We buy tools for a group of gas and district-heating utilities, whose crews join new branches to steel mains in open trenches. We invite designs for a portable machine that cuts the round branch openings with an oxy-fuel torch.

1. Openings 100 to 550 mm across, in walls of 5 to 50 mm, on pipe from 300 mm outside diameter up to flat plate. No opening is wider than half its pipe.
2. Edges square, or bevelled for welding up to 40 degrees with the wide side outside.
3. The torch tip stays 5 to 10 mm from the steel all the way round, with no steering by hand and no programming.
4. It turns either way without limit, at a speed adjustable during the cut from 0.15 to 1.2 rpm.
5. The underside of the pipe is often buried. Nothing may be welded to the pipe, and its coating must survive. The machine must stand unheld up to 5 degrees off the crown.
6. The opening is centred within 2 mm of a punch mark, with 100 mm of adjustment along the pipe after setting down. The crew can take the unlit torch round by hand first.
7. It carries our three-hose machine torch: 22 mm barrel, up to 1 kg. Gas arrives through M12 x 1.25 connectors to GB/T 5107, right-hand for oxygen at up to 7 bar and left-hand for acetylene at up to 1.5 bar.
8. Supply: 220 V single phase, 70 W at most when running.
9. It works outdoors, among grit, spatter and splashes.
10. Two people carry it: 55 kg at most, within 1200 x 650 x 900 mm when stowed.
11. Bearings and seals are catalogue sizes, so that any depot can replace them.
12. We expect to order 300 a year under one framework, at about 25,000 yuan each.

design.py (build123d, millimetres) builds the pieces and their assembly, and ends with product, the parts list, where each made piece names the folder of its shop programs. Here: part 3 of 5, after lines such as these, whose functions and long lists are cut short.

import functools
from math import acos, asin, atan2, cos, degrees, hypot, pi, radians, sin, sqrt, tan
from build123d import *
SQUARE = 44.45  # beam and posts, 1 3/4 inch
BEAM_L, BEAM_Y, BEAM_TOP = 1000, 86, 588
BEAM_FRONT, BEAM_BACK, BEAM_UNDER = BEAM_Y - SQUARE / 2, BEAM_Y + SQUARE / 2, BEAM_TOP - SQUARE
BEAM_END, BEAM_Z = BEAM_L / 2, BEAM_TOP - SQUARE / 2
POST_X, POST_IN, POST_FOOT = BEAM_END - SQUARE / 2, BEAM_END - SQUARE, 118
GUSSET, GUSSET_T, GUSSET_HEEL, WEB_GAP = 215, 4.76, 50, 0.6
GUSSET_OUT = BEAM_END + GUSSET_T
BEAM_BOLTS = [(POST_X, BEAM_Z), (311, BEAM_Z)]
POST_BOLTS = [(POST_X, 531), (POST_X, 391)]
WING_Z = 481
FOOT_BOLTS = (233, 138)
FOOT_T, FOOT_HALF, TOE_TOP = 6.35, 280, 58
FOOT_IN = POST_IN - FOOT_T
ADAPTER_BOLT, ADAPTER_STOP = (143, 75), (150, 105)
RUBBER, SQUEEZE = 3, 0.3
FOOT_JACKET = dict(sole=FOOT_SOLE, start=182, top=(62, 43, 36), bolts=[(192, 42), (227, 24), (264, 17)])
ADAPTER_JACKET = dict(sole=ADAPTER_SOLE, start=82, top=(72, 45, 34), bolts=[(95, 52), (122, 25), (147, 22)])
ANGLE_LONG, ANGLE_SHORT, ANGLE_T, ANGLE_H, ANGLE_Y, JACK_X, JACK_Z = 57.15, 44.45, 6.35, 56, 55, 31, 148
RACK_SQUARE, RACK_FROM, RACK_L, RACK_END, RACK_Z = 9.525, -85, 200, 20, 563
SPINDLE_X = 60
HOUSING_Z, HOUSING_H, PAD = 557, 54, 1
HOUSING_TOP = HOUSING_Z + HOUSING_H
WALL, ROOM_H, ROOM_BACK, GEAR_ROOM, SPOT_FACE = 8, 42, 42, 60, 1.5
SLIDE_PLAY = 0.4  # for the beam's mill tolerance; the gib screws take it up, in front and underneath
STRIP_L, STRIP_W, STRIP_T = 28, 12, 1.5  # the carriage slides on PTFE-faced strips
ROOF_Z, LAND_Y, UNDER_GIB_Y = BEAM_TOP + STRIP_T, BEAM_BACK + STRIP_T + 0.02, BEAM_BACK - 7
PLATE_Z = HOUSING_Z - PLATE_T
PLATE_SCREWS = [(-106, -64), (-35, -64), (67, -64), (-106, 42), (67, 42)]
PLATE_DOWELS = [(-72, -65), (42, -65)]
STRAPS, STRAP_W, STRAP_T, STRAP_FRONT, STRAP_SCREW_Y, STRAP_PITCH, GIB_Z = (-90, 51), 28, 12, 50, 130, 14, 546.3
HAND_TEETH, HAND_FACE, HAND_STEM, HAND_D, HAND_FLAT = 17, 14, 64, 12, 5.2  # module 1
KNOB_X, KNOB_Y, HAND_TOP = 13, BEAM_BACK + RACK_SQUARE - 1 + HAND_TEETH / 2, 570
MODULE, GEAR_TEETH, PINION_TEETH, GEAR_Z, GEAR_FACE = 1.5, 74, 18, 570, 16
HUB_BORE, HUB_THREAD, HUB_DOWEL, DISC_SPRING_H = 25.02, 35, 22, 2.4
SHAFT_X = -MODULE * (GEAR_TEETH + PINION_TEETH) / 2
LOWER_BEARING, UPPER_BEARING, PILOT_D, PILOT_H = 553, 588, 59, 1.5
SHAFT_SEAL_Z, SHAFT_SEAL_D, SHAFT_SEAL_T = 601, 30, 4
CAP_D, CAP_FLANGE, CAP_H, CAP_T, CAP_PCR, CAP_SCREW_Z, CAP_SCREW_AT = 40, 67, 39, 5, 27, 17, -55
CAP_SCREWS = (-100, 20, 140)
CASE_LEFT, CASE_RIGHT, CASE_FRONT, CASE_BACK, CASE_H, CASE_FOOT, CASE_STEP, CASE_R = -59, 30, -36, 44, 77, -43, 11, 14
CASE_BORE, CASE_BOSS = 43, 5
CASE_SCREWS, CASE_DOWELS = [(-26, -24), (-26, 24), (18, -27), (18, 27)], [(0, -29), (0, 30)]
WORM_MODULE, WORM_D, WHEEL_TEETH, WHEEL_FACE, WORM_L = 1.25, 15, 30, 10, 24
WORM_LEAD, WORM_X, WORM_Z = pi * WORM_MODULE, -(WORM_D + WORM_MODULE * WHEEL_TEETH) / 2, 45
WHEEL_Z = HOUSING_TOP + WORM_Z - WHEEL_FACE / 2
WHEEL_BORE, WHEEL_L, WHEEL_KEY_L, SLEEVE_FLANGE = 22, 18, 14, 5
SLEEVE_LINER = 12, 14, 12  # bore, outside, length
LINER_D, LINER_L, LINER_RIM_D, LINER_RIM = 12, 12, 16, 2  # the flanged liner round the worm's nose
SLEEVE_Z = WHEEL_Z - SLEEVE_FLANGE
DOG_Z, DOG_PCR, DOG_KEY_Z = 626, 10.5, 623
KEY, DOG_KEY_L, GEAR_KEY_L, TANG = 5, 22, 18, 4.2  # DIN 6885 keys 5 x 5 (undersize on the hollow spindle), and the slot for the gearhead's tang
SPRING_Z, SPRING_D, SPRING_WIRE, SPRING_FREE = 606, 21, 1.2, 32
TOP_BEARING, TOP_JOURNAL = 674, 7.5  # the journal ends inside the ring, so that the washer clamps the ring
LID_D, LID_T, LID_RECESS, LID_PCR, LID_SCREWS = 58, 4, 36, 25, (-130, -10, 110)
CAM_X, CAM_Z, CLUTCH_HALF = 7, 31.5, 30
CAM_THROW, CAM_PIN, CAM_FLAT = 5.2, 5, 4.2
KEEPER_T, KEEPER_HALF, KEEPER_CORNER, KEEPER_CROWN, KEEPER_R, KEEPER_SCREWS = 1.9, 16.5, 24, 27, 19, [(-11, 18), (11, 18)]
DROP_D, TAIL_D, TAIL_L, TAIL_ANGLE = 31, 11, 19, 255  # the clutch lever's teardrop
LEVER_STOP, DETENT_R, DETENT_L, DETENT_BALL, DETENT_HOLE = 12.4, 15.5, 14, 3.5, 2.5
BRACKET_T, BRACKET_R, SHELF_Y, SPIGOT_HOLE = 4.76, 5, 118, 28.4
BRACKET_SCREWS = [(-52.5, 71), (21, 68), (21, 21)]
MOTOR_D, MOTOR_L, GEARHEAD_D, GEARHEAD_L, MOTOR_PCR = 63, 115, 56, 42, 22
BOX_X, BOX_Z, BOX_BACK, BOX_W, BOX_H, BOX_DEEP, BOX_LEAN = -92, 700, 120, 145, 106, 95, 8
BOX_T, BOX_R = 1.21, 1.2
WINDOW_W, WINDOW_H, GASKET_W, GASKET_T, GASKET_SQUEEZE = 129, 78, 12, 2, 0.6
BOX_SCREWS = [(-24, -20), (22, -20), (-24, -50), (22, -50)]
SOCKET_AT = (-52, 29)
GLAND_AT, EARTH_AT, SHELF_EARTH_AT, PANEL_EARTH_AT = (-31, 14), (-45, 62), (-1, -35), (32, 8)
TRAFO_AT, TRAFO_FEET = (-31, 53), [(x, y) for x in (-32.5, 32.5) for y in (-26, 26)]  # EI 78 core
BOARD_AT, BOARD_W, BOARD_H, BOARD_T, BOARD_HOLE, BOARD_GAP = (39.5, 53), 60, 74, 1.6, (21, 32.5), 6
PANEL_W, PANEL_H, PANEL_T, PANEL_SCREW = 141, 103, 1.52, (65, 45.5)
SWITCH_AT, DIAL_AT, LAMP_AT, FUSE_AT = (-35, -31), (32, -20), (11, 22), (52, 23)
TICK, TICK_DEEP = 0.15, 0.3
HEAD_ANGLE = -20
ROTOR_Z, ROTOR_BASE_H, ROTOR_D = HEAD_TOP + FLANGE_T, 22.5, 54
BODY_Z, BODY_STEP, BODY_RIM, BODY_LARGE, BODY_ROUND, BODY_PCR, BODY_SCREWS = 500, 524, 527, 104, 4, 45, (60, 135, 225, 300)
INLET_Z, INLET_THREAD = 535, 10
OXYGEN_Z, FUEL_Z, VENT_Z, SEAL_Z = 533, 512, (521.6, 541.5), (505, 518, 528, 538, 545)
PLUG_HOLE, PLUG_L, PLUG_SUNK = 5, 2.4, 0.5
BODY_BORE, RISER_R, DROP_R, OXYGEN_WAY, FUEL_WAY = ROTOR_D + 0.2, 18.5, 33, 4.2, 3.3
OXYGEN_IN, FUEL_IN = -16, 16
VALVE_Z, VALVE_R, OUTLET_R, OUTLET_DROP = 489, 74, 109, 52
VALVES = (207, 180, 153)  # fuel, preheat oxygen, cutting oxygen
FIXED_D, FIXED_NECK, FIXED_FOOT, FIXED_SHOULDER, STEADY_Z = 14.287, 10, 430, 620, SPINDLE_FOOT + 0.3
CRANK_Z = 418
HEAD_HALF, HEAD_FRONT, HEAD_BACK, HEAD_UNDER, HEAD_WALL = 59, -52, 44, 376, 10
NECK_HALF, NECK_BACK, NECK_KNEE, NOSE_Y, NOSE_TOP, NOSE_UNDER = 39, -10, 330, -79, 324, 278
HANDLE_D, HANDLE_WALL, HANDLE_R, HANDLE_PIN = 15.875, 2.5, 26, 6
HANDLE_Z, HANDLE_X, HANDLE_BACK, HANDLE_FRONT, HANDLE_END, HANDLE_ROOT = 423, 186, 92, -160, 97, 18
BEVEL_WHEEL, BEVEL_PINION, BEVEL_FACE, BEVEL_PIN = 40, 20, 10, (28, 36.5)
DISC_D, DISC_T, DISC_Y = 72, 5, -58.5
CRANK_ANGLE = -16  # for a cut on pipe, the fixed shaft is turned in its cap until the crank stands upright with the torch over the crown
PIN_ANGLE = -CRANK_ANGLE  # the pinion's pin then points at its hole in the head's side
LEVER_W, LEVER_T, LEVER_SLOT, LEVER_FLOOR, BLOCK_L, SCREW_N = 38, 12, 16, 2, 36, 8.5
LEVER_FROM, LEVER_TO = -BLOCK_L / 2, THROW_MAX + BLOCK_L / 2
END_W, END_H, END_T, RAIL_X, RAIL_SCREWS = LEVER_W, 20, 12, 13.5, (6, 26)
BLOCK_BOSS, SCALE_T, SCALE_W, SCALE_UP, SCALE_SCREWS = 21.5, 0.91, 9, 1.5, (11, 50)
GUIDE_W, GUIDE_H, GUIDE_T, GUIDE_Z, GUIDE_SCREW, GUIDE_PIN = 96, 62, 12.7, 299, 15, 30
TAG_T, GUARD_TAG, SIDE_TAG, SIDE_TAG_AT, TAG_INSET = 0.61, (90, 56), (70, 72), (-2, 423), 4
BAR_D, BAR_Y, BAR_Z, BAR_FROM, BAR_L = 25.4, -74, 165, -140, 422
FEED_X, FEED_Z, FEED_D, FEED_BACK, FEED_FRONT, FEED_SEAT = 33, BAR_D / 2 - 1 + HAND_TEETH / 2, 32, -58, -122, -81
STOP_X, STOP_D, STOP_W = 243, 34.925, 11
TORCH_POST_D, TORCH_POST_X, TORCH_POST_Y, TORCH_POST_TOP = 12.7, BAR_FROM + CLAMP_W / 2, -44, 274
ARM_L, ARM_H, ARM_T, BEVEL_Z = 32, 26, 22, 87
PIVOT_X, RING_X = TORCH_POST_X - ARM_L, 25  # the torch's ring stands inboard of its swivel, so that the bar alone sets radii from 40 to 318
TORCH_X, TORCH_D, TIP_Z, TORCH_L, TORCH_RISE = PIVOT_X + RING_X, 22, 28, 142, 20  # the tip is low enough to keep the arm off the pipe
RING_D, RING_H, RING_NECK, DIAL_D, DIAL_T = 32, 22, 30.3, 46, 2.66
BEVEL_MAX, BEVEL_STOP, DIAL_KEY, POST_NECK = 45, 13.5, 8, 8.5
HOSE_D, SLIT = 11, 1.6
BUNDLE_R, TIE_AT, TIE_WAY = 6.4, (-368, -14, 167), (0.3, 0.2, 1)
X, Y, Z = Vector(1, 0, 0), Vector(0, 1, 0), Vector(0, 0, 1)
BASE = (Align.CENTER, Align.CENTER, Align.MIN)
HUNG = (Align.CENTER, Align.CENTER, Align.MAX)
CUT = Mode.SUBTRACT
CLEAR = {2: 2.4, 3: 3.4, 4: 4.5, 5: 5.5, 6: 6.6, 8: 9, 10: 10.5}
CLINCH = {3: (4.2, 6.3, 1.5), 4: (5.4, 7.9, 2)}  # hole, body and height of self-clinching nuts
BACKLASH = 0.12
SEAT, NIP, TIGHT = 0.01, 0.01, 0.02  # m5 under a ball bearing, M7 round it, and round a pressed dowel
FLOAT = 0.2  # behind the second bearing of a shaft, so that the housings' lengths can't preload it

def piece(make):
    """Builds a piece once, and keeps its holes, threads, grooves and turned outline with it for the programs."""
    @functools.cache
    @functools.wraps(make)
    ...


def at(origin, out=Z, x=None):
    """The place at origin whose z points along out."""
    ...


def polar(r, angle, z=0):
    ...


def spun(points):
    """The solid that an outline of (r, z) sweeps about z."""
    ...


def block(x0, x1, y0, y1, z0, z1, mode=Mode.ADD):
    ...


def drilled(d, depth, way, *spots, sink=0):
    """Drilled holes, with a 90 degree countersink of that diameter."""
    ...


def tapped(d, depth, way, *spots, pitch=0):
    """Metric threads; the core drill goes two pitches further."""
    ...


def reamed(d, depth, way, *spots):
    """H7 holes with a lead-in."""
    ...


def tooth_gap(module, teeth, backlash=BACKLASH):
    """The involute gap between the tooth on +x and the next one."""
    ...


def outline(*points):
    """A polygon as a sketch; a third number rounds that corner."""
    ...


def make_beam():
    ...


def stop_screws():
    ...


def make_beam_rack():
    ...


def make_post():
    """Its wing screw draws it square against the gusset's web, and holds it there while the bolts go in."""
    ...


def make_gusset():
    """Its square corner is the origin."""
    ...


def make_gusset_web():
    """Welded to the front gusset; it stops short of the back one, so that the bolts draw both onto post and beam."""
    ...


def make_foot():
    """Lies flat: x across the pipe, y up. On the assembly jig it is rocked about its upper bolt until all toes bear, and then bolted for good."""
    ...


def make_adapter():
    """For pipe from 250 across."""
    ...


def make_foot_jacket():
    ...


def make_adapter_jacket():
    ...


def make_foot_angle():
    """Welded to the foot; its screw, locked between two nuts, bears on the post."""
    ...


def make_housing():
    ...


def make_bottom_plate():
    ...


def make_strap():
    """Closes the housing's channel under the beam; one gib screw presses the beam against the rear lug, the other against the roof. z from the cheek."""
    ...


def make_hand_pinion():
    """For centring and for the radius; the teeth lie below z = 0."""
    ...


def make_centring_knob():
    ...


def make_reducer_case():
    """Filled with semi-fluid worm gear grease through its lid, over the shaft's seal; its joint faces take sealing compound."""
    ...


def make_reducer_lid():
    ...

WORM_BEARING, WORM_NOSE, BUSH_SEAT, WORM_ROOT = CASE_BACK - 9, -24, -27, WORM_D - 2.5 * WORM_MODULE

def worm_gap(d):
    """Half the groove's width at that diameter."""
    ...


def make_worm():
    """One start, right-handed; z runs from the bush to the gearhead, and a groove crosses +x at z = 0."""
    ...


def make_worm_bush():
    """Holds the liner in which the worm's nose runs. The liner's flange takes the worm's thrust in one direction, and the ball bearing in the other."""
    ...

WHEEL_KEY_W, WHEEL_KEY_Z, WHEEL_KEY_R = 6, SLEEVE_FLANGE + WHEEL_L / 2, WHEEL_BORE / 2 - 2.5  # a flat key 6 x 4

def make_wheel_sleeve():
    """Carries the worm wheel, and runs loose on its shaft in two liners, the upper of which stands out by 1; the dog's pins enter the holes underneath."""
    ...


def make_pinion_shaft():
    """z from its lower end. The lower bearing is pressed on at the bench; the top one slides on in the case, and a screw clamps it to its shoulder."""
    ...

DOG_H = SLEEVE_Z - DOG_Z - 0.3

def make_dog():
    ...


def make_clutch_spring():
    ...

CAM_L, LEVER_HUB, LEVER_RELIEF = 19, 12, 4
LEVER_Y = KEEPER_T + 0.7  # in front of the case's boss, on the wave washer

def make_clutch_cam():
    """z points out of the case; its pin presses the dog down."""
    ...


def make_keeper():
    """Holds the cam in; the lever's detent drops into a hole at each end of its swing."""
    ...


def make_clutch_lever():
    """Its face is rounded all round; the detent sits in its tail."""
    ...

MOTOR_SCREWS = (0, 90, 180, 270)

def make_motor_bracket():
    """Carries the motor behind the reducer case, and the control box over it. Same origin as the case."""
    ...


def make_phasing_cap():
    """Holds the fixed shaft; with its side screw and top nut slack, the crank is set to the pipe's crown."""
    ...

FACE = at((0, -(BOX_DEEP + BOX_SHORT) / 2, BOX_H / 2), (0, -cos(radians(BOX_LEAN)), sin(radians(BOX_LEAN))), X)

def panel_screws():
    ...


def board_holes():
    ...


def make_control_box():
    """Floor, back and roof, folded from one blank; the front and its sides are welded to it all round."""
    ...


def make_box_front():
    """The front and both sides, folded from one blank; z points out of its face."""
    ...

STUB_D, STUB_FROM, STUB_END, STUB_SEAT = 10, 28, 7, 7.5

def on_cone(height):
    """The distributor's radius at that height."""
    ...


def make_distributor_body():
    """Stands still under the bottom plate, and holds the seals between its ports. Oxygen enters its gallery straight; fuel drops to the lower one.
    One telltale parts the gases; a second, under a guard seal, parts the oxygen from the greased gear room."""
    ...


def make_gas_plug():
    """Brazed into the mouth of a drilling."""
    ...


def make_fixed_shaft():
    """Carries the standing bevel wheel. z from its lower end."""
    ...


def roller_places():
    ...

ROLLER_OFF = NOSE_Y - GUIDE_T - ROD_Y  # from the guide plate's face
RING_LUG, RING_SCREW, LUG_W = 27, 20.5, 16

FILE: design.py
@piece
def make_torch_holder():
    """A slit ring on the torch's axis; its cranked neck points to -y."""
    near, far = -RING_X - LUG_W / 2, -RING_X + LUG_W / 2
    neck = outline((near, -RING_NECK, 1), (far, -RING_NECK, 1), (far, -RING_D / 2 - 2, 4.5), (0, -LUG_W / 2), (0, LUG_W / 2), (near, -RING_D / 2 + 2, 10))
    with BuildPart() as holder:
        with BuildSketch() as plan:
            Circle(RING_D / 2)
            with Locations((0, RING_LUG / 2)):
                RectangleRounded(LUG_W, RING_LUG, 1)
            add(neck)
            fillet(plan.vertices().filter_by(lambda v: abs(hypot(v.X, v.Y) - RING_D / 2) < 0.01 and v.X < RING_D / 2 - 1), 4.5)
        extrude(amount=RING_H / 2, both=True)
        reamed(TORCH_D, RING_H + 0.5, -Z, (0, 0, RING_H / 2))
        block(-SLIT / 2, SLIT / 2, 0, 40, -20, 20, CUT)
        reamed(10, 12, Y, (-RING_X, -RING_NECK, 0))
        reamed(3 - TIGHT, 6, Y, *[(-RING_X, -RING_NECK, s * DIAL_KEY) for s in (-1, 1)])
        drilled(CLEAR[5], 7.2, X, (-LUG_W / 2, RING_SCREW, 0))
        tapped(5, 9, X, (SLIT / 2, RING_SCREW, 0))
    return holder.part


# ================================================================ standard parts
FLATS = {3: 5.5, 4: 7, 5: 8, 6: 10, 8: 13, 10: 16}
BEARINGS = {"6005": (25, 47, 12), "6001": (12, 28, 8), "6000": (10, 26, 8), "6902": (15, 28, 7), "625": (5, 16, 5)}


def hexagon(flats, z0, z1, mode=Mode.ADD):
    add(Solid.extrude(Face(Wire.make_polygon([polar(flats / sqrt(3), 60 * k, z0) for k in range(6)])), Z * (z1 - z0)), mode=mode)


def rod(d, z0, z1, x=0, y=0, mode=Mode.ADD):
    with Locations((x, y, (z0 + z1) / 2)):
        Cylinder(d / 2, z1 - z0, mode=mode)


@functools.cache
def make_screw(head, d, long):
    """ISO 4762 cap, ISO 10642 countersunk, ISO 7380 button, ISO 7045 pan, ISO 4017 hexagon and ISO 4026 set screws."""
    pan, tip = {2: (2, 1.6), 3: (2.8, 2.4), 4: (4, 3.1), 5: (4.75, 3.7)}.get(d, (d, d)), min(0.6, 0.12 * d)
    cap = {3: 2.75, 4: 3.5, 5: 4.25, 6: 5}.get(d, d)
    top = {"cap": [(d / 2, 0), (cap, 0), (cap, 0.9 * d), (0.9 * cap, d), (0, d)],
           "flat": [(d / 2, -0.62 * d), (1.12 * d, 0), (0, 0)],
           "button": [(d / 2, 0), (0.95 * d, 0), (0.95 * d, 0.08 * d), (0.86 * d, 0.22 * d), (0.38 * d, 0.55 * d), (0, 0.55 * d)],
           "pan": [(d / 2, 0), (pan[0], 0), (pan[0], 0.45 * pan[1]), (0.6 * pan[0], pan[1]), (0, pan[1])]}.get(head, [(d / 2, 0), (0, 0)])
    with BuildPart() as screw:
        add(spun([(0, -long), (d / 2 - tip, -long), (d / 2, tip - long), *top]))
        if head == "hex":
            hexagon(FLATS[d], 0, {6: 4, 8: 5.3, 10: 6.4}[d])
        else:
            hexagon({"cap": 0.8, "set": 0.5}.get(head, 0.6) * d, top[-1][1] - 0.4 * d, top[-1][1], CUT)
    return screw.part


@functools.cache
def make_nut(d, dome=False, thin=False):
    """ISO 4032, DIN 1587 with a dome, ISO 4035 thin."""
    tall = 0.8 * d if dome else d / 2 if thin else {4: 3.2, 8: 6.8}[d]
    with BuildPart() as nut:
        hexagon(FLATS[d], 0, tall)
        if dome:
            rod(0.95 * FLATS[d], tall, 1.24 * d)
            with Locations((0, 0, 1.24 * d)):
                Sphere(0.475 * FLATS[d], arc_size1=0, align=BASE)
        rod(d, 0, 1.2 * d if dome else tall, mode=CUT)
    return nut.part


@functools.cache
def make_ring(bore, outside, thick):
    """Washers, standoffs, spring pins and bearing rings."""
    with BuildPart() as ring:
        rod(outside, 0, thick)
        rod(bore, 0, thick, mode=CUT)
    return ring.part


def inner_ring(number):
    bore, outside, wide = BEARINGS[number]
    return make_ring(bore, bore + 0.32 * (outside - bore), wide)


def outer_ring(number):
    bore, outside, wide = BEARINGS[number]
    return make_ring(bore + 0.32 * (outside - bore) + 0.4, outside, wide)


@functools.cache
def make_dowel(d, long):
    with BuildPart() as dowel:
        add(spun([(0, 0), (0.4 * d, 0), (d / 2, 0.1 * d), (d / 2, long - 0.1 * d), (0.4 * d, long), (0, long)]))
    return dowel.part


@functools.cache
def make_key(long, side=KEY, tall=None):
    """DIN 6885 A; it stands out along z."""
    with BuildPart() as key:
        with BuildSketch():
            SlotOverall(long, side)
        extrude(amount=tall or side)
    return key.part


@functools.cache
def make_dog_screw(d, long):
    """ISO 4028, with a dog point."""
    with BuildPart() as screw:
        add(spun([(0, -long), (d / 3, -long), (d / 3, d / 2 - long), (d / 2, d / 2 + 0.6 - long), (d / 2, 0), (0, 0)]))
        hexagon(d / 2, -0.4 * d, 0, CUT)
    return screw.part


@functools.cache
def make_wing_screw(d, long):
    """DIN 316."""
    span = {4: 10, 5: 12.5, 6: 15.5, 8: 19}[d]
    wing = outline((0, 0.5), (0.8 * d, 0.5), (span, 0.65 * span, 0.22 * span), (0.8 * span, 1.12 * span, 0.22 * span), (0.4 * span, 0.8 * span), (0, 0.3 * span))
    with BuildPart() as screw:
        add(spun([(0, -long), (d / 2 - 0.5, -long), (d / 2, 0.5 - long), (d / 2, 0), (d, 0), (0.78 * d, 1.25 * d), (0, 1.25 * d)]))
        for turn in (0, 180):
            extrude(Rot(0, 0, turn) * (Plane.XZ * wing), amount=0.17 * d, both=True)
    return screw.part


def make_o_ring():
    with BuildPart() as ring:
        Torus(ROTOR_D / 2 + 1.25, 1.25)
    return ring.part


def make_shaft_circlip():
    """DIN 471, 10 x 1."""
    with BuildPart() as clip:
        rod(12.6, 0, 1, -0.3)
        block(3, 8, -3.3, 3.3, 0, 1)
        rod(9.6, 0, 1, mode=CUT)
        block(0, 9, -0.6, 0.6, 0, 1, CUT)
    return clip.part


def make_circlip():
    """DIN 472, 26 x 1.2."""
    with BuildPart() as clip:
        rod(27.2, 0, 1.2)
        rod(22.6, 0, 1.2, 0.5, mode=CUT)
        block(0, 14, -3, 3, 0, 1.2, CUT)
    return clip.part


def make_disc_spring():
    """DIN 2093 C 71, pressed from 4.6 high."""
    with BuildPart() as spring:
        add(spun([(18, DISC_SPRING_H - 2), (35.5, 0), (35.5, 2), (18, DISC_SPRING_H)]))
    return spring.part


def make_worm_liner():
    """A flanged bush."""
    step = LINER_L - LINER_RIM
    with BuildPart() as liner:
        add(spun([(4, 0), (LINER_D / 2, 0), (LINER_D / 2, step), (LINER_RIM_D / 2, step), (LINER_RIM_D / 2, LINER_L), (4, LINER_L)]))
    return liner.part


def make_wear_strip():
    with BuildPart() as strip:
        Box(STRIP_L, STRIP_W, STRIP_T, align=BASE)
    return strip.part


def make_shaft_seal():
    """Its lip points up, at the grease."""
    rim = SHAFT_SEAL_D / 2
    with BuildPart() as seal:
        add(spun([(11, 3), (12, 0), (rim, 0), (rim, SHAFT_SEAL_T), (rim - 1.2, SHAFT_SEAL_T), (rim - 1.2, 1.2), (12.8, 1.2), (12, 3.4), (11, 3.4)]))
    return seal.part


def make_clinch_stud():
    with BuildPart() as stud:
        add(spun([(0, 0), (2, 0), (2, 7.5), (1.55, 8), (0, 8)]))
    return stud.part


@functools.cache
def make_clinch_nut(d):
    hole, body, tall = CLINCH[d]
    with BuildPart() as nut:
        add(spun([(d / 2, -0.9), (hole / 2, -0.9), (hole / 2, 0), (body / 2, 0), (body / 2, tall), (d / 2, tall)]))
    return nut.part


def make_lock_nut(d, face, outside, tall):
    """A slotted bearing nut; its small face bears on the work."""
    with BuildPart() as nut:
        add(spun([(d / 2, 0), (face / 2, 0), (outside / 2, 1.8), (outside / 2, tall), (d / 2, tall)]))
        with PolarLocations(outside / 2, 4):
            Box(4, 5, 20, mode=CUT)
    return nut.part


@functools.cache
def make_panel_nut(d, flats):
    with BuildPart() as nut:
        hexagon(flats, 0, 2.2)
        rod(d, 0, 2.2, mode=CUT)
    return nut.part


# ================================================================ bought units
def bevel_gear(count, mate, hub, back, pin):
    """A stock straight bevel gear. The cones' apex is the origin and the hub lies toward +z; a tooth lies on +x."""
    cone = atan2(count, mate)
    reach = MODULE * hypot(count, mate) / 2
    along, up = Vector(sin(cone), 0, cos(cone)), Vector(cos(cone), 0, -sin(cone))
    spot = lambda rise, part=1: (along * reach + up * rise * MODULE) * part
    toe_part, virtual = 1 - BEVEL_FACE / reach, count / cos(cone)
    rim = [spot(-2, toe_part), spot(0.95, toe_part), spot(0.95), spot(-2.4)]
    gap = Rot(0, 0, -180 / virtual) * tooth_gap(MODULE, virtual, 0.2)
    gap = Plane(origin=along * reach - up * MODULE * virtual / 2, x_dir=up, z_dir=along) * gap
    cutter = Solid.make_loft([scale(gap, by=f, about=(0, 0, 0), mode=Mode.PRIVATE).faces()[0].outer_wire() for f in (toe_part - 0.05, 1.05)], ruled=True)
    with BuildPart() as gear:
        add(spun([(6, rim[0].Z), *[(p.X, p.Z) for p in rim], (hub / 2, rim[-1].Z), (hub / 2, back - 1), (9, back - 1), (9, back), (6, back)]))
        add([Rot(0, 0, 360 * (k + 0.5) / count) * cutter for k in range(count)], mode=CUT)
        with Locations(at((0, 0, pin), X)):
            Cylinder(2, hub, mode=CUT)
    return gear.part


def make_bevel_wheel():
    return bevel_gear(BEVEL_WHEEL, BEVEL_PINION, 28, 35, BEVEL_PIN[0])


def make_bevel_pinion():
    return bevel_gear(BEVEL_PINION, BEVEL_WHEEL, 22, -(HEAD_FRONT + HEAD_WALL), BEVEL_PIN[1])


def wheel_flank(radius, height, side):
    """How far round its wheel the worm's thread sweeps, at that radius and that height over the worm's axis; in degrees."""
    pitch, tip, angles = WORM_MODULE * WHEEL_TEETH / 2, WORM_D / 2 + 1.25 * WORM_MODULE, []
    for k in range(41):
        out = sqrt(tip ** 2 - height ** 2) * (1 - k / 60)
        near = -WORM_X - out
        if near < radius:
            along = side * (WORM_LEAD / 2 - worm_gap(2 * hypot(out, height)) + BACKLASH / 2) + WORM_LEAD * atan2(height, out) / 2 / pi
            half_chord = sqrt(radius ** 2 - near ** 2)
            angles.append(along / pitch + side * abs(asin(half_chord / radius) - half_chord / pitch))
    return degrees(side * max(side * angle for angle in angles))


def make_worm_wheel():
    """A stock wheel, throated so that the worm touches it along a line; a tooth lies on +x."""
    middle, rim, sections = WHEEL_FACE / 2, WORM_MODULE * (WHEEL_TEETH + 3) / 2, []
    for height in [(middle + 0.1) * k / 2 for k in range(-2, 3)]:
        root = -WORM_X - sqrt((WORM_D / 2 + 1.25 * WORM_MODULE) ** 2 - height ** 2) + 0.1
        radii = [root + (rim + 0.3 - root) * k / 4 for k in range(5)]
        near, far = [[polar(r, wheel_flank(r, height, side), middle + height) for r in radii] for side in (-1, 1)]
        sections.append(Wire([Edge.make_spline(near), Edge.make_line(near[-1], far[-1]), Edge.make_spline(far[::-1]), Edge.make_line(far[0], near[0])]))
    gap = Solid.make_loft(sections)
    with BuildPart() as wheel:
        rod(2 * rim, 0, WHEEL_FACE)
        rod(30, WHEEL_FACE, WHEEL_L)
        with Locations((0, 0, middle)):
            Torus(-WORM_X, WORM_D / 2 - WORM_MODULE, mode=CUT)
        add([Rot(0, 0, 360 * (k + 0.5) / WHEEL_TEETH) * gap for k in range(WHEEL_TEETH)], mode=CUT)
        rod(WHEEL_BORE, 0, WHEEL_L, mode=CUT)
        block(0, WHEEL_BORE / 2 + 1.6, -WHEEL_KEY_W / 2, WHEEL_KEY_W / 2, 0, WHEEL_L, CUT)
    return wheel.part


DETENT_Z = KEEPER_T + sqrt(DETENT_BALL ** 2 - DETENT_HOLE ** 2) / 2  # the ball's centre, in its hole

def make_detent():
    """A ball plunger; z from its nose."""
    with BuildPart() as plunger:
        add(spun([(0, 0), (2.4, 0), (3, 0.6), (3, DETENT_L), (0, DETENT_L)]))
        rod(DETENT_BALL + 0.06, 0, 4, mode=CUT)
        block(-4, 4, -0.5, 0.5, DETENT_L - 1.5, DETENT_L, CUT)
    return plunger.part


def make_detent_ball():
    with BuildPart() as ball:
        Sphere(DETENT_BALL / 2)
    return ball.part


MOTOR_END, SPIGOT = GEARHEAD_L + MOTOR_L, BRACKET_T + 2
MOTOR_LEAD = (MOTOR_D / 2 + 5, 0, MOTOR_END - 16)


def make_motor_case():
    """z runs back from the gearhead's face."""
    g, m = GEARHEAD_D / 2, MOTOR_D / 2
    with BuildPart() as case:
        add(spun([(11, -SPIGOT), (13.98, -SPIGOT), (13.98, 0), (g, 0), (g, GEARHEAD_L), (m, GEARHEAD_L), (m, MOTOR_END - 26), (m - 1, MOTOR_END - 26),
                  (m - 1, MOTOR_END - 4), (m - 5, MOTOR_END), (0, MOTOR_END), (0, MOTOR_END - 3), (4.05, MOTOR_END - 3), (4.05, MOTOR_END - 12),
                  (20.5, MOTOR_END - 12), (20.5, GEARHEAD_L + 10), (4.05, GEARHEAD_L + 10), (4.05, GEARHEAD_L - 2), (19.5, GEARHEAD_L - 2), (19.5, 12), (6.05, 12),
                  (6.05, 1 - SPIGOT), (11, 1 - SPIGOT)]))
        with Locations(at(MOTOR_LEAD, X)):
            Cylinder(6, 8, align=HUNG)
        for angle in MOTOR_SCREWS:
            rod(4, 0, 9, *tuple(polar(MOTOR_PCR, angle))[:2], mode=CUT)
    return case.part


def make_motor_armature():
    with BuildPart() as armature:
        rod(8, GEARHEAD_L - 18, MOTOR_END - 3.1)
        rod(40, GEARHEAD_L + 16, MOTOR_END - 34)
        rod(20, MOTOR_END - 34, MOTOR_END - 12.1)
    return armature.part


def make_gearhead_output():
    """The planet carrier and its shaft, which ends in a tang."""
    with BuildPart() as output:
        rod(38, 12.1, GEARHEAD_L - 3)
        rod(8.4, GEARHEAD_L - 18.2, GEARHEAD_L, mode=CUT)
        rod(12, 0.2 - SPIGOT, 13)
        block(-2.05, 2.05, -5, 5, -SPIGOT - 5.5, 0)
    return output.part


TRAFO_LUGS = [(x, y, 72) for y in (-12, 12) for x in (-14, 14)]


def make_transformer():
    with BuildPart() as transformer:
        block(-39, 39, -32.5, 32.5, 14, 54.5)
        block(-26, 26, -19.5, 19.5, 1.5, 67)
        for x, y, z in TRAFO_LUGS:
            block(x - 1.5, x + 1.5, y - 0.4, y + 0.4, 67, z)
        for x, y in TRAFO_FEET:
            rod(8, 0, 14, x, y)
            rod(4, 0, 10, x, y, CUT)
    return transformer.part


SWITCH_LUGS = [polar(8, a, -26) for a in (45, 135, 225, 315)]
DIAL_LUGS = [(x, -8, -18) for x in (-6, 0, 6)]
LAMP_LUGS = [(x, 0, -22) for x in (-2, 2)]
FUSE_LUGS = [(x, 0, -30) for x in (-3.5, 3.5)]
KNOB_SCREW_Z = 9
SOCKET_LUGS = [polar(4.5, a, -17) for a in (210, 330, 90)]


def lugs(points):
    for x, y, z in points:
        rod(1.6, z, z + 5, x, y)


def panel_control(deep, points):
    """A potentiometer or rotary switch behind the panel, whose face is z = 0."""
    with BuildPart() as control:
        rod(25, -deep, -PANEL_T)
        rod(9, -PANEL_T, 4)
        lugs(points)
        rod(6.1, -8, 4, mode=CUT)
        rod(16.2, -8, -5, mode=CUT)
    return control.part


def make_control_shaft():
    with BuildPart() as shaft:
        rod(6, -7.9, 13)
        rod(16, -7.9, -5.1)
    return shaft.part


def make_control_knob(d, grip=False):
    """Fluted, with an index line; the switch's has a bar for the fingers."""
    with BuildPart() as knob:
        add(spun([(7.5, 0.6), (d / 2, 0.6), (d / 2, 3), (d / 2 - 1, 15), (d / 2 - 2.5, 16.5), (0, 16.5), (0, 13), (3.02, 13), (3.02, 4.5), (7.5, 4.5)]))
        with Locations(at((0, 0, KNOB_SCREW_Z), -Y)):
            Cylinder(1.5, d, align=BASE, mode=CUT)
        with PolarLocations(d / 2 + 0.6, 12):
            with Locations((0, 0, 5.5)):
                Cylinder(1.5, 12, align=BASE, mode=CUT)
        if grip:
            with BuildSketch(Plane.XY.offset(14)):
                SlotOverall(d + 2, 5, rotation=90)
            extrude(amount=7)
        block(-0.4, 0.4, 2, d, (21 if grip else 16.5) - TICK_DEEP, 22, CUT)
    return knob.part


def make_lamp():
    with BuildPart() as lamp:
        add(spun([(0, -18), (3, -18), (3, -8), (3.5, -8), (3.5, 0), (4.5, 0), (4.5, 2), (3, 5), (0, 6)]))
        lugs(LAMP_LUGS)
    return lamp.part


def make_fuse_holder():
    with BuildPart() as holder:
        add(spun([(0, -26), (5.2, -26), (5.2, -10), (6, -10), (6, 0), (7.5, 0), (7.5, 2.5), (6.8, 2.5), (6.8, 10), (5.8, 11), (0, 11)]))
        lugs(FUSE_LUGS)
    return holder.part


def make_socket():
    with BuildPart() as socket:
        add(spun([(0, -13), (9.5, -13), (9.5, 0), (16, 0), (16, 2), (9.5, 2), (9.5, 12), (7.5, 12), (7.5, 2), (0, 2)]))
        lugs(SOCKET_LUGS)
        for x, y, _ in SOCKET_LUGS:
            rod(2.4, 2, 10, x, y)
    return socket.part


def make_socket_cap():
    tab = outline((-9, 0), (9, 0), (4, 22, 3), (-4, 22, 3))
    with BuildPart() as cap:
        add(spun([(9.5, 2), (12.5, 2), (12.5, 14), (0, 14), (0, 12.5), (9.5, 12.5)]))
        extrude(Pos(0, 0, 12.5) * tab, amount=1.5, dir=Z)
    return cap.part


def make_gland():
    """M12 x 1.5; it grips the motor's lead."""
    with BuildPart() as gland:
        add(spun([(0, -8), (6, -8), (6, 5.5), (8.4, 5.5), (8.35, 16), (7.95, 17.1), (6, 22), (0, 22)]))
        hexagon(15, 0, 3.5)
        rod(5.6, -8, 22, mode=CUT)
    return gland.part


@functools.cache
def make_earth_tag():
    with BuildPart() as tag:
        rod(8, 0, 0.8)
        block(0, 12, -2, 2, 0, 0.8)
        rod(4.3, 0, 0.8, mode=CUT)
    return tag.part


INLET_L = 58


@functools.cache
def make_gas_inlet():
    """Hose connector to GB/T 5107, M12 x 1.25, with its nut and a tail for hose of 6.3 bore. z from the distributor, in which its taper thread seals."""
    with BuildPart() as inlet:
        rod(INLET_THREAD, -8, 1)
        hexagon(12, 1, 7)
        rod(10, 7, 14)
        rod(12, 14, 19)
        hexagon(14, 19, 32)
        add(spun([(0, 32), (3.4, 32), (3.4, 50), (3.7, 51), (3.2, INLET_L), (0, INLET_L)]))
        rod(6, -8, 30, mode=CUT)
        rod(4.5, 30, INLET_L, mode=CUT)
    return inlet.part


OUTLET = OUTLET_R - VALVE_R


def make_valve_body():
    """An angle needle valve: z runs from its union to its knob, and the hose tail points along x."""
    with BuildPart() as body:
        add(spun([(0, STUB_END - 1), (STUB_SEAT / 2 - 1, STUB_END - 1), (4.3, STUB_END + 4.3 - STUB_SEAT / 2), (4.3, 10), (3.3, 10), (3.3, 13.5), (4.5, 13.5), (5, 22),
                  (8, 27), (8, 43), (6, 46), (0, 46)]))
        hexagon(14, 46, 60)
        with Locations(at((0, 0, OUTLET), X)):
            Cylinder(6.5, 27, align=BASE)
            Cylinder(3.5, OUTLET_DROP, align=BASE)
        with Locations(at((OUTLET_DROP, 0, OUTLET), X)):
            Cylinder(HOSE_D / 2 + 0.7, 10, align=HUNG)  # the hose's crimped ferrule
        add(at((0, 0, OUTLET), X) * Solid.extrude(Face(Wire.make_polygon([polar(7.5, 60 * k, 27) for k in range(6)])), Z * 14))
        add(spun([(0, 0), (2, 0), (2, OUTLET - 5), (5, OUTLET - 5), (5, 42), (4, 42), (4, 60), (0, 60)]), mode=CUT)
        with Locations(at((0, 0, OUTLET), X)):
            Cylinder(2.5, OUTLET_DROP, align=BASE, mode=CUT)
    return body.part


def make_valve_nut():
    """Turns loose on the valve's nipple, and draws it into the stub's cone."""
    with BuildPart() as nut:
        hexagon(14, 0, 13)
        rod(STUB_D, 0, 10, mode=CUT)
        rod(6.8, 10, 13, mode=CUT)
    return nut.part


def make_valve_needle():
    with BuildPart() as needle:
        add(spun([(0, OUTLET - 8), (1, OUTLET - 8), (2.4, OUTLET - 3.8), (2.4, 45), (4, 45), (4, 63), (9, 63), (10.5, 65), (10.5, 76), (8.5, 78), (0, 78)]))
        with PolarLocations(11.5, 8):
            with Locations((0, 0, 63)):
                Cylinder(2.2, 16, align=BASE, mode=CUT)
    return needle.part


NIPPLES = [polar(6.8, a) for a in (270, 150, 30)]
TORCH_NUT, TORCH_COLLAR = 27, BEVEL_Z + RING_H / 2 - TIP_Z


def make_torch():
    """Three-hose machine torch; z from the end of its tip."""
    with BuildPart() as torch:
        hexagon(18.5, 17, TORCH_NUT)
        rod(TORCH_D - 0.04, TORCH_NUT, TORCH_COLLAR)
        rod(24, TORCH_COLLAR, 72)
        rod(24, 104, 116)
        for x, y, _ in NIPPLES:
            rod(7, 72, TORCH_L, x, y)
            rod(10.5, 116, 128, x, y)
            rod(HOSE_D + 0.6, 130, TORCH_L, x, y)  # the hose's crimped ferrule
            rod(4, 34, TORCH_L, x, y, CUT)
        add(spun([(0, 17), (6, 17), (6, 30), (8, 30), (8, 36), (0, 36)]), mode=CUT)
    return torch.part


def make_tip():
    with BuildPart() as tip:
        add(spun([(0.8, 0), (3.5, 0), (6, 14), (6, 30), (0.8, 30)]))
    return tip.part


def make_hose_tie():
    with BuildPart() as tie:
        rod(2 * (BUNDLE_R + HOSE_D / 2 + 1), -2, 2)
        block(-BUNDLE_R - HOSE_D / 2 - 5, 0, -2.5, 2.5, -3, 3)
        rod(2 * BUNDLE_R + HOSE_D, -3, 3, mode=CUT)
    return tie.part


def make_handle_plug():
    rib = HANDLE_D / 2 - HANDLE_WALL + 0.045
    with BuildPart() as plug:
        add(spun([(0, -10), (rib, -10), (rib, 0), (HANDLE_D / 2, 0), (HANDLE_D / 2, 1.5), (5, 3), (0, 3.5)]))
    return plug.part


# ================================================================ places
SIDES = (-1, 1)
CARRIAGE = Pos(SPINDLE_X, 0, 0)
REDUCER = CARRIAGE * Pos(SHAFT_X, 0, HOUSING_TOP)
PINION_ANGLE = 180 / PINION_TEETH + (180 - HEAD_ANGLE) * GEAR_TEETH / PINION_TEETH
SHAFT = CARRIAGE * Pos(SHAFT_X, 0, 0) * Rot(0, 0, PINION_ANGLE)
WORM = REDUCER * at((WORM_X, 0, WORM_Z), Y, X) * Rot(0, 0, (PINION_ANGLE - 180) * WHEEL_TEETH)
MOTOR = REDUCER * at((WORM_X, CASE_BACK + BRACKET_T, WORM_Z), Y, X)
KEEPER = REDUCER * at((CAM_X, CASE_FRONT - CASE_BOSS, CAM_Z), -Y, X)
CLUTCH = KEEPER * Rot(0, 0, -CLUTCH_HALF)
CENTRING = CARRIAGE * Pos(KNOB_X, KNOB_Y, 0) * Rot(0, 0, -90)
BOX = CARRIAGE * Pos(BOX_X, BOX_BACK, BOX_Z)
PANEL = BOX * FACE * Pos(0, 0, GASKET_T - GASKET_SQUEEZE + PANEL_T)
BOARD = BOX * at((BOARD_AT[0], -BOARD_GAP, BOARD_AT[1]), -Y, X)
TRAFO = BOX * at((TRAFO_AT[0], -BOX_T, TRAFO_AT[1]), -Y, X)
SOCKET = BOX * at((BOX_W / 2, *SOCKET_AT), X, Y)
EARTH = BOX * at((BOX_W / 2 - BOX_T, *EARTH_AT), -X, -Y)
SHELF_EARTH = BOX * at((*SHELF_EARTH_AT, 0), Z, X)
PANEL_EARTH = PANEL * at((*PANEL_EARTH_AT, -PANEL_T), -Z, X)
TAGS = [EARTH * Pos(0, 0, 0.5), SHELF_EARTH * Pos(0, 0, 3.7), PANEL_EARTH * Pos(0, 0, 0.5)]
GLAND = BOX * at((GLAND_AT[0], 0, GLAND_AT[1]), Y, X)
SWITCH, DIAL, LAMP, FUSE = [PANEL * Pos(*spot) for spot in (SWITCH_AT, DIAL_AT, LAMP_AT, FUSE_AT)]
HEAD = CARRIAGE * Rot(0, 0, HEAD_ANGLE)
CRANK = HEAD * at((0, DISC_Y, CRANK_Z), -Y, X) * Rot(0, 0, CRANK_ANGLE)
SCREW = CRANK * at((0, LEVER_FROM, SCREW_N), Y, X)
KNURL = SCREW * at((0, 0, -END_T - 0.1), -Z, X)
BEVEL_PHASE = HEAD_ANGLE + 270 + (CRANK_ANGLE + PIN_ANGLE - 90 + 180 / BEVEL_PINION) * -BEVEL_PINION / BEVEL_WHEEL
PINION = CRANK * Rot(0, 0, PIN_ANGLE)
STANDING = CARRIAGE * Rot(0, 0, BEVEL_PHASE)
GUIDE = HEAD * at((0, NOSE_Y, GUIDE_Z), -Y, X)
ROLLERS = [GUIDE * Pos(x, y, GUIDE_T + ROLLER_OFF) for x, y in roller_places()]
SIDE_PLATE = HEAD * at((HEAD_HALF, *SIDE_TAG_AT), X, Y)
SCALE = CRANK * at((-LEVER_W / 2, 0, LEVER_T / 2 + SCALE_UP), -X, Y)
HANDLES = [HEAD * at((s * HANDLE_ROOT, HANDLE_BACK, HANDLE_Z), Z * s, X * s) for s in SIDES]
HOLDER = HEAD * Pos(0, 0, BAR_Z)
FEED = HOLDER * at((FEED_X, 0, FEED_Z), -Y, -Z)
STOP = HOLDER * at((STOP_X, BAR_Y, 0), X, Z)
CLAMP = HOLDER * Pos(TORCH_POST_X, BAR_Y, 0)
ARM = HEAD * Pos(TORCH_POST_X, TORCH_POST_Y, BEVEL_Z)
TORCH = HEAD * Pos(TORCH_X, 0, BEVEL_Z)
PIVOT = HEAD * at((PIVOT_X, 0, BEVEL_Z), -Y, X)
NOZZLE = TORCH * Pos(0, 0, TIP_Z - BEVEL_Z)
TIE = at(TIE_AT, TIE_WAY, Vector(TIE_WAY).cross(-Y))
TAPS = [HEAD * at(polar(VALVE_R, a, VALVE_Z), polar(1, a), -Z) for a in VALVES]
INLETS = [CARRIAGE * at(polar(BODY_LARGE / 2, a, INLET_Z), polar(1, a), polar(1, a + 90)) for a in (OXYGEN_IN, FUEL_IN)]
PLUGS = [CARRIAGE * at(polar(DROP_R, FUEL_IN, PLATE_Z - PLUG_SUNK), -Z), CARRIAGE * at(polar(on_cone(FUEL_Z) - PLUG_SUNK, FUEL_IN, FUEL_Z), -polar(1, FUEL_IN)),
         *[HEAD * Pos(polar(RISER_R, a, ROTOR_Z + 0.2)) for a in VALVES]]
STRIPS = [CARRIAGE * Pos(x, BEAM_Y + s * (SQUARE / 2 - STRIP_W / 2 - 0.5), BEAM_TOP) for x in STRAPS for s in SIDES]
STRIPS += [CARRIAGE * at((x, LAND_Y, BEAM_Z + s * (SQUARE / 2 - STRIP_W / 2 - 0.3)), -Y, X) for s in (1, -1) for x in STRAPS]
GUSSET_BOLTS = [(s * x, z) for s in SIDES for x, z in BEAM_BOLTS + POST_BOLTS[1:]]
TOP_BOLTS = [(s * POST_X, POST_BOLTS[0][1]) for s in SIDES]
GUSSET_FACE = BEAM_FRONT - GUSSET_T


def on_jackets(inside):
    """Places on the inner or outer faces of the jackets: for each side, the foot's six and the adapter's six."""
    return [at((s * (x - (FOOT_T + RUBBER - SQUEEZE if inside else SQUEEZE - RUBBER)), t * y, z), X * (-s if inside else s), Y)
            for s in SIDES for x, sizes in ((POST_IN, FOOT_JACKET), (FOOT_IN, ADAPTER_JACKET)) for t in SIDES for y, z in sizes["bolts"]]


def bearing_on(place, x, r, long):
    """The place of a screw of that length whose tip bears on a round of radius r, from the side x."""
    return place * at(Vector(x) * (r + long), x)


# ================================================================ material and finish of each made piece
ORANGE, BLACK, BLACKENED, ZINC = "#f5820f paint", "#1e1e24 paint", "blackened steel", "zinc steel"
ALU, CASTING, STEEL, SHAFTING, FREE, BRASS = "aluminium 6061-T6", "aluminium A356", "mild steel S235", "steel C45", "free-cutting steel 11SMnPb30", "brass C360"
SHEET, BRONZE, RUBBER_GRADE = "aluminium 5052-H32", "phosphor bronze", "rubber CR"
MADE = {
    "Beam": (ALU, "aluminium"), "Beam rack": (SHAFTING, BLACKENED), "Post": (ALU, ORANGE), "Gusset": (SHEET, ORANGE), "Gusset web": (SHEET, ORANGE),
    "Foot": (STEEL, ORANGE), "Adapter": (STEEL, ORANGE), "Foot angle": (STEEL, ORANGE),
    "Foot jacket": (RUBBER_GRADE, "black rubber"), "Adapter jacket": (RUBBER_GRADE, "black rubber"),
    "Housing": (CASTING, ORANGE), "Bottom plate": (ALU, ORANGE), "Strap": (ALU, ORANGE), "Hand pinion": (SHAFTING, BLACKENED),
    "Centring knob": (ALU, ORANGE), "Reducer case": (CASTING, ORANGE), "Reducer lid": (ALU, "aluminium"),
    "Pinion shaft": ("alloy steel 42CrMo4", "steel"), "Clutch spring": ("spring steel", "steel"), "Dog": ("alloy steel 42CrMo4", "steel"), "Wheel sleeve": (SHAFTING, "steel"),
    "Worm": ("alloy steel 42CrMo4", "steel"), "Worm bush": (FREE, "steel"), "Clutch cam": (SHAFTING, BLACKENED), "Keeper": (STEEL, ZINC),
    "Clutch lever": (ALU, "aluminium"), "Motor bracket": (STEEL, ORANGE), "Phasing cap": (FREE, "chrome"), "Fixed shaft": (SHAFTING, "steel"),
    "Distributor body": (BRASS, "brass"), "Control box": ("steel DC01", BLACK), "Speed board": ("FR4", "green plastic"), "Panel": (SHEET, "#e8ebf2 paint"),
    "Spindle": (SHAFTING, "steel"), "Main gear": (SHAFTING, "steel"), "Head flange": (FREE, ZINC), "Distributor rotor": (BRASS, "brass"), "Valve stub": (BRASS, "brass"),
    "Head case": (CASTING, ORANGE), "Back cover": (CASTING, BLACK), "Handle": ("structural steel S355", BLACK), "Table plate": (SHEET, "#dfe3f0 paint"),
    "Crankshaft": (SHAFTING, BLACKENED), "Stroke lever": (SHAFTING, BLACKENED), "End plate": (SHAFTING, BLACKENED), "Stroke screw": (FREE, ZINC),
    "Stroke knob": (FREE, ZINC), "Stroke block": (BRASS, "brass"), "Stroke scale": ("brass C260", "brass"),
    "Guide plate": (ALU, ORANGE), "Roller stud": (SHAFTING, BLACKENED), "Roller": ("alloy steel 42CrMo4", ZINC), "Guide cover": ("steel DC01", BLACK),
    "Rating plate": (SHEET, "#2a2a30 paint"), "Centre tube": (FREE, BLACKENED), "Centre collar": (FREE, ZINC), "Centre point": (SHAFTING, ZINC),
    "Yoke": (SHAFTING, BLACKENED), "Slide rod": ("alloy steel 42CrMo4", "chrome"), "Cross holder": (CASTING, ORANGE), "Handwheel": (ALU, ORANGE),
    "Radius bar": (SHAFTING, ZINC), "Stop collar": (FREE, ZINC), "Post clamp": (CASTING, ORANGE), "Torch post": (FREE, ZINC), "Swivel arm": (ALU, ORANGE),
    "Swivel pin": (FREE, BLACKENED), "Bevel dial": ("brass C260", "brass"), "Torch holder": (BRASS, "brass"),
    "Gear hub": (SHAFTING, "steel"), "Slip lining": (BRONZE, "bronze"), "Pressure plate": (STEEL, "steel"), "Gas plug": (BRASS, "brass"),
    "Box front": ("steel DC01", BLACK), "Drag pad": ("phenolic laminate", "#6b4226 plastic"), "Drag spring": ("spring steel", "steel"),
}

if __name__ == "__main__":
    beam, beam_rack, post, gusset, web, foot, adapter = make_beam(), make_beam_rack(), make_post(), make_gusset(), make_gusset_web(), make_foot(), make_adapter()
    washer, o_ring, shaft_circlip, control_shaft = make_ring(10.5, 20, 2), make_o_ring(), make_shaft_circlip(), make_control_shaft()
    valve_body, valve_nut, valve_needle, handle_plug = make_valve_body(), make_valve_nut(), make_valve_needle(), make_handle_plug()
    small_washer, wide_washer, circlip, wear_strip = make_ring(8.4, 16, 1.6), make_ring(5.3, 15, 1.2), make_circlip(), make_wear_strip()
    assembly = Compound(children=[
        Pos(0, BEAM_Y, BEAM_Z) * beam,  # Beam-1
        at((RACK_FROM, BEAM_BACK, RACK_Z), Y, X) * beam_rack,  # Beam rack-1
        *[at((RACK_FROM + x, BEAM_BACK + RACK_SQUARE - 0.04, RACK_Z), Y) * make_screw("flat", 3, 16) for x in (RACK_END / 2, RACK_L - RACK_END / 2)],  # Rack screw
        *[Pos(x, BEAM_Y, BEAM_TOP) * make_screw("cap", 5, 10) for x in stop_screws()],  # Stop screw
        *[at((s * POST_X, BEAM_Y, POST_FOOT), Z, X * s) * post for s in SIDES],  # Post
        *[at((s * GUSSET_OUT, y + s * GUSSET_T / 2, BEAM_TOP), Y * -s, X * s) * gusset for s in SIDES for y in (BEAM_FRONT - GUSSET_T / 2, BEAM_BACK + GUSSET_T / 2)],  # Gusset
        *[at((s * BEAM_END, BEAM_Y - WEB_GAP / 2, BEAM_TOP), X * s, Y * s) * web for s in SIDES],  # Gusset web
        *[at((x, BEAM_BACK + GUSSET_T, z), Y) * make_screw("hex", 10, 65) for x, z in GUSSET_BOLTS],  # Gusset bolt
        *[at((x, GUSSET_FACE, z), -Y) * washer for x, z in GUSSET_BOLTS + TOP_BOLTS],  # Gusset washer
        *[at((x, GUSSET_FACE - 2, z), -Y) * make_nut(10, dome=True) for x, z in GUSSET_BOLTS],  # Gusset nut
        *[at((x, GUSSET_FACE - 2, z), -Y) * make_screw("hex", 10, 65) for x, z in TOP_BOLTS],  # Post bolt
        *[at((x, BEAM_BACK + GUSSET_T, z), Y) * make_nut(10, dome=True) for x, z in TOP_BOLTS],  # Post nut
        *[at((s * GUSSET_OUT, BEAM_Y, WING_Z), X * s) * small_washer for s in SIDES],  # Leg washer
        *[at((s * (GUSSET_OUT + 1.6), BEAM_Y, WING_Z), X * s, (0, 0.3, 1)) * make_wing_screw(8, 20) for s in SIDES],  # Leg wing screw
        *[at((x, 0, 0), X, Y) * foot for x in (-POST_IN, FOOT_IN)],  # Foot
        *[at((x, 0, 0), X, Y) * adapter for x in (-FOOT_IN, FOOT_IN - FOOT_T)],  # Adapter
        *[at((s * (POST_IN - FOOT_T / 2), 0, 0), X * t, Y * t) * make_foot_jacket() for s in SIDES for t in SIDES],  # Foot jacket
        *[at((s * (FOOT_IN - FOOT_T / 2), 0, 0), X * t, Y * t) * make_adapter_jacket() for s in SIDES for t in SIDES],  # Adapter jacket
        *[place * make_screw("pan", 5, 16) for place in on_jackets(False)],  # Jacket screw
        *[place * make_nut(5, dome=True) for place in on_jackets(True)],  # Jacket nut
        *[at((s * (POST_IN + 1.6), t * y, z), X * s, Y) * make_screw("hex", 8, 25) for s in SIDES for t in SIDES for y, z in [ADAPTER_BOLT]],  # Adapter bolt
        *[at((s * x, t * y, z), X * s) * small_washer for s in SIDES for x in (POST_IN, FOOT_IN - FOOT_T - 1.6) for t in SIDES for y, z in [ADAPTER_BOLT]],  # Adapter washer
        *[at((s * (FOOT_IN - FOOT_T - 1.6), t * y, z), X * -s, Y) * make_nut(8, dome=True) for s in SIDES for t in SIDES for y, z in [ADAPTER_BOLT]],  # Adapter nut
        *[at((s * (POST_IN + 1.6), t * y, z), X * s, Y) * make_screw("hex", 8, 16) for s in SIDES for t in SIDES for y, z in [ADAPTER_STOP]],  # Locking bolt
        *[at((s * POST_IN, t * y, z), X * s) * small_washer for s in SIDES for t in SIDES for y, z in [ADAPTER_STOP]],  # Locking washer
        *[at((s * FOOT_IN, t * y, z), X * -s, Y) * make_nut(8, dome=True) for s in SIDES for t in SIDES for y, z in [ADAPTER_STOP]],  # Locking nut
        *[at((s * BEAM_END, BEAM_Y, z), X * s) * make_screw("hex", 10, 65) for s in SIDES for z in FOOT_BOLTS],  # Foot bolt
        *[at((s * (FOOT_IN - 2 * k), BEAM_Y, z), X * -s) * washer for s in SIDES for z in FOOT_BOLTS for k in (0, 1)],  # Foot washer
        *[at((s * (FOOT_IN - 4), BEAM_Y, z), X * -s) * make_nut(10, dome=True) for s in SIDES for z in FOOT_BOLTS],  # Foot nut
        *[at((s * POST_IN, ANGLE_Y, JACK_Z), Z * s, -Y) * make_foot_angle() for s in SIDES],  # Foot angle
        *[at((s * (POST_IN + JACK_X), BEAM_FRONT - 50, JACK_Z), -Y) * make_screw("hex", 8, 50) for s in SIDES],  # Jack screw
        *[at((s * (POST_IN + JACK_X), y, JACK_Z), way) * make_nut(8) for s in SIDES for y, way in ((ANGLE_Y - ANGLE_T, -Y), (ANGLE_Y, Y))],  # Jack nut

        CARRIAGE * Pos(0, 0, HOUSING_Z) * make_housing(),  # Housing-1
        CARRIAGE * Pos(0, 0, PLATE_Z) * make_bottom_plate(),  # Bottom plate-1
        *[CARRIAGE * at((x, y, PLATE_Z), -Z) * make_screw("cap", 6, 20) for x, y in PLATE_SCREWS],  # Plate screw
        *[CARRIAGE * Pos(x, y, HOUSING_Z - 7.5) * make_dowel(5, 16) for x, y in PLATE_DOWELS],  # Plate dowel
        *[CARRIAGE * Pos(x, 0, BEAM_UNDER - SLIDE_PLAY) * make_strap() for x in STRAPS],  # Strap
        *[CARRIAGE * at((x + s * STRAP_PITCH / 2, STRAP_SCREW_Y, BEAM_UNDER - SLIDE_PLAY - STRAP_T), -Z) * make_screw("cap", 6, 25) for x in STRAPS for s in SIDES],  # Strap screw
        *[CARRIAGE * at((x, BEAM_FRONT - 12, GIB_Z), -Y) * make_screw("set", 5, 12) for x in STRAPS],  # Gib screw
        *[CARRIAGE * at((x, UNDER_GIB_Y, BEAM_UNDER - 12), -Z) * make_screw("set", 10, 12) for x in STRAPS],  # Lower gib screw
        *[place * wear_strip for place in STRIPS],  # Wear strip
        *[place * make_hand_pinion() for place in (CENTRING * Pos(0, 0, HAND_TOP - 0.1), FEED * Pos(0, 0, -FEED_SEAT - 0.1))],  # Hand pinion
        CENTRING * Pos(0, 0, HOUSING_TOP) * make_centring_knob(),  # Centring knob-1
        *[bearing_on(place, X, HAND_FLAT, 6) * make_screw("set", 5, 6) for place in (CENTRING * Pos(0, 0, HOUSING_TOP + 12), FEED * Pos(0, 0, 8.1 - FEED_FRONT))],  # Wheel screw
        REDUCER * make_reducer_case(),  # Reducer case-1
        *[REDUCER * at((x, y, ROOM_H + SPOT_FACE - HOUSING_H), -Z) * make_screw("cap", 6, 20) for x, y in CASE_SCREWS],  # Case screw
        *[REDUCER * Pos(x, y, -6) * make_dowel(5, 12) for x, y in CASE_DOWELS],  # Case dowel
        REDUCER * Pos(0, 0, CASE_H) * make_reducer_lid(),  # Reducer lid-1
        *[REDUCER * Pos(polar(LID_PCR, a, CASE_H + LID_T - 0.04)) * make_screw("flat", 3, 12) for a in LID_SCREWS],  # Lid screw
        SHAFT * Pos(0, 0, LOWER_BEARING) * make_pinion_shaft(),  # Pinion shaft-1
        SHAFT * Pos(0, 0, SHAFT_SEAL_Z) * make_shaft_seal(),  # Shaft seal-1
        SHAFT * Pos(0, 0, LOWER_BEARING) * inner_ring("6001"),  # Pinion bearing inner-1
        SHAFT * Pos(0, 0, LOWER_BEARING) * outer_ring("6001"),  # Pinion bearing outer-1
        SHAFT * Pos(0, 0, TOP_BEARING) * inner_ring("6000"),  # Lid bearing inner-1
        SHAFT * Pos(0, 0, TOP_BEARING) * outer_ring("6000"),  # Lid bearing outer-1
        SHAFT * Pos(0, 0, TOP_BEARING + 8) * wide_washer,  # Shaft washer-1
        SHAFT * Pos(0, 0, TOP_BEARING + 8 + 1.2) * make_screw("button", 5, 8),  # Shaft screw-1
        SHAFT * at((4, 0, DOG_KEY_Z + DOG_KEY_L / 2), X, Z) * make_key(DOG_KEY_L),  # Dog key-1
        SHAFT * Pos(0, 0, SPRING_Z) * make_clutch_spring(),  # Clutch spring-1
        SHAFT * Pos(0, 0, DOG_Z) * make_dog(),  # Dog-1
        *[SHAFT * Pos(0, s * DOG_PCR, DOG_Z + DOG_H - 7.5) * make_dowel(4, 12) for s in SIDES],  # Dog pin
        SHAFT * Pos(0, 0, SLEEVE_Z) * make_wheel_sleeve(),  # Wheel sleeve-1
        *[SHAFT * Pos(0, 0, z) * make_ring(*SLEEVE_LINER) for z in (SLEEVE_Z, TOP_BEARING - 0.1 - SLEEVE_LINER[2])],  # Sleeve liner
        SHAFT * at((WHEEL_KEY_R, 0, SLEEVE_Z + WHEEL_KEY_Z), X, Z) * make_key(WHEEL_KEY_L, WHEEL_KEY_W, 4),  # Wheel key-1
        SHAFT * Pos(0, 0, WHEEL_Z) * make_worm_wheel(),  # Worm wheel-1
        WORM * make_worm(),  # Worm-1
        WORM * Pos(0, 0, WORM_BEARING) * inner_ring("6902"),  # Worm bearing inner-1
        WORM * Pos(0, 0, WORM_BEARING) * outer_ring("6902"),  # Worm bearing outer-1
        WORM * Pos(0, 0, CASE_FRONT - CASE_BOSS) * make_worm_bush(),  # Worm bush-1
        WORM * Pos(0, 0, WORM_NOSE - FLOAT - LINER_L) * make_worm_liner(),  # Worm liner-1
        CLUTCH * make_clutch_cam(),  # Clutch cam-1
        CLUTCH * Pos(-CAM_THROW, 0, -CAM_L - 6.4) * make_dowel(CAM_PIN, 16),  # Cam pin-1
        KEEPER * make_keeper(),  # Keeper-1
        *[KEEPER * Pos(x, y, KEEPER_T - 0.04) * make_screw("flat", 3, 8) for x, y in KEEPER_SCREWS],  # Keeper screw
        KEEPER * Pos(0, 0, KEEPER_T + 0.1) * make_ring(10.5, 20, 0.5),  # Clutch washer-1

        CLUTCH * Pos(0, 0, LEVER_Y) * make_clutch_lever(),  # Clutch lever-1
        CLUTCH * Pos(0, LEVER_STOP, 0.4) * make_dowel(4, 8),  # Lever pin-1
        bearing_on(CLUTCH * Pos(0, 0, LEVER_Y + 5), -X, CAM_FLAT, 8) * make_screw("set", 4, 8),  # Lever screw-1
        CLUTCH * Pos(polar(DETENT_R, TAIL_ANGLE, KEEPER_T + 0.2)) * make_detent(),  # Detent-1
        CLUTCH * Pos(polar(DETENT_R, TAIL_ANGLE, DETENT_Z)) * make_detent_ball(),  # Detent ball-1
        REDUCER * make_motor_bracket(),  # Motor bracket-1
        *[REDUCER * at((x, CASE_BACK + BRACKET_T, z), Y) * make_screw("cap", 5, 16) for x, z in BRACKET_SCREWS],  # Bracket screw
        MOTOR * make_motor_case(),  # Motor case-1
        MOTOR * make_motor_armature(),  # Motor armature-1
        WORM * Pos(0, 0, CASE_BACK + BRACKET_T) * make_gearhead_output(),  # Gearhead output-1
        *[MOTOR * at(polar(MOTOR_PCR, a, 0.07 - BRACKET_T), -Z) * make_screw("flat", 4, 12) for a in MOTOR_SCREWS],  # Motor screw
        CARRIAGE * Pos(0, 0, HOUSING_TOP) * make_phasing_cap(),  # Phasing cap-1
        *[CARRIAGE * Pos(polar(CAP_PCR, a, HOUSING_TOP + CAP_T)) * make_screw("cap", 4, 12) for a in CAP_SCREWS],  # Cap screw
        bearing_on(CARRIAGE * Pos(0, 0, HOUSING_TOP + CAP_SCREW_Z), polar(1, CAP_SCREW_AT), FIXED_NECK / 2, 16) * make_screw("hex", 6, 16),  # Phasing screw-1
        CARRIAGE * Pos(0, 0, HOUSING_TOP + CAP_H) * make_nut(10, thin=True),  # Phasing nut-1
        STANDING * Pos(0, 0, FIXED_FOOT) * make_fixed_shaft(),  # Fixed shaft-1
        STANDING * Pos(0, 0, CRANK_Z) * make_bevel_wheel(),  # Bevel wheel-1
        STANDING * at((-14, 0, CRANK_Z + BEVEL_PIN[0]), X) * make_ring(2.4, 4, 28),  # Wheel pin-1
        STANDING * Pos(0, 0, STEADY_Z) * inner_ring("6001"),  # Steady bearing inner-1
        STANDING * Pos(0, 0, STEADY_Z) * outer_ring("6001"),  # Steady bearing outer-1
        CARRIAGE * Pos(0, 0, BODY_Z) * make_distributor_body(),  # Distributor body-1
        *[CARRIAGE * Pos(polar(BODY_PCR, a, HOUSING_Z)) * make_screw("cap", 5, 16) for a in BODY_SCREWS],  # Distributor screw
        *[CARRIAGE * Pos(0, 0, z) * o_ring for z in SEAL_Z],  # Gas seal
        *[place * make_gas_plug() for place in PLUGS],  # Gas plug
        INLETS[0] * make_gas_inlet(),  # Oxygen inlet-1
        INLETS[1] * make_gas_inlet(),  # Fuel inlet-1

        BOX * make_control_box(),  # Control box-1
        BOX * FACE * make_box_front(),  # Box front-1
        *[BOX * at((x, y, -BRACKET_T), -Z) * make_screw("button", 4, 10) for x, y in BOX_SCREWS],  # Box screw
        *[BOX * Pos(x, y, BOX_T) * make_clinch_nut(4) for x, y in BOX_SCREWS],  # Floor nut
        *[BOX * FACE * at((x, y, -BOX_T), -Z) * make_clinch_nut(3) for x, y in panel_screws()],  # Clinch nut
        *[BOARD * Pos(x, y, -BOARD_GAP) * make_ring(3, 4.2, BOARD_GAP) for x, y in board_holes()],  # Standoff
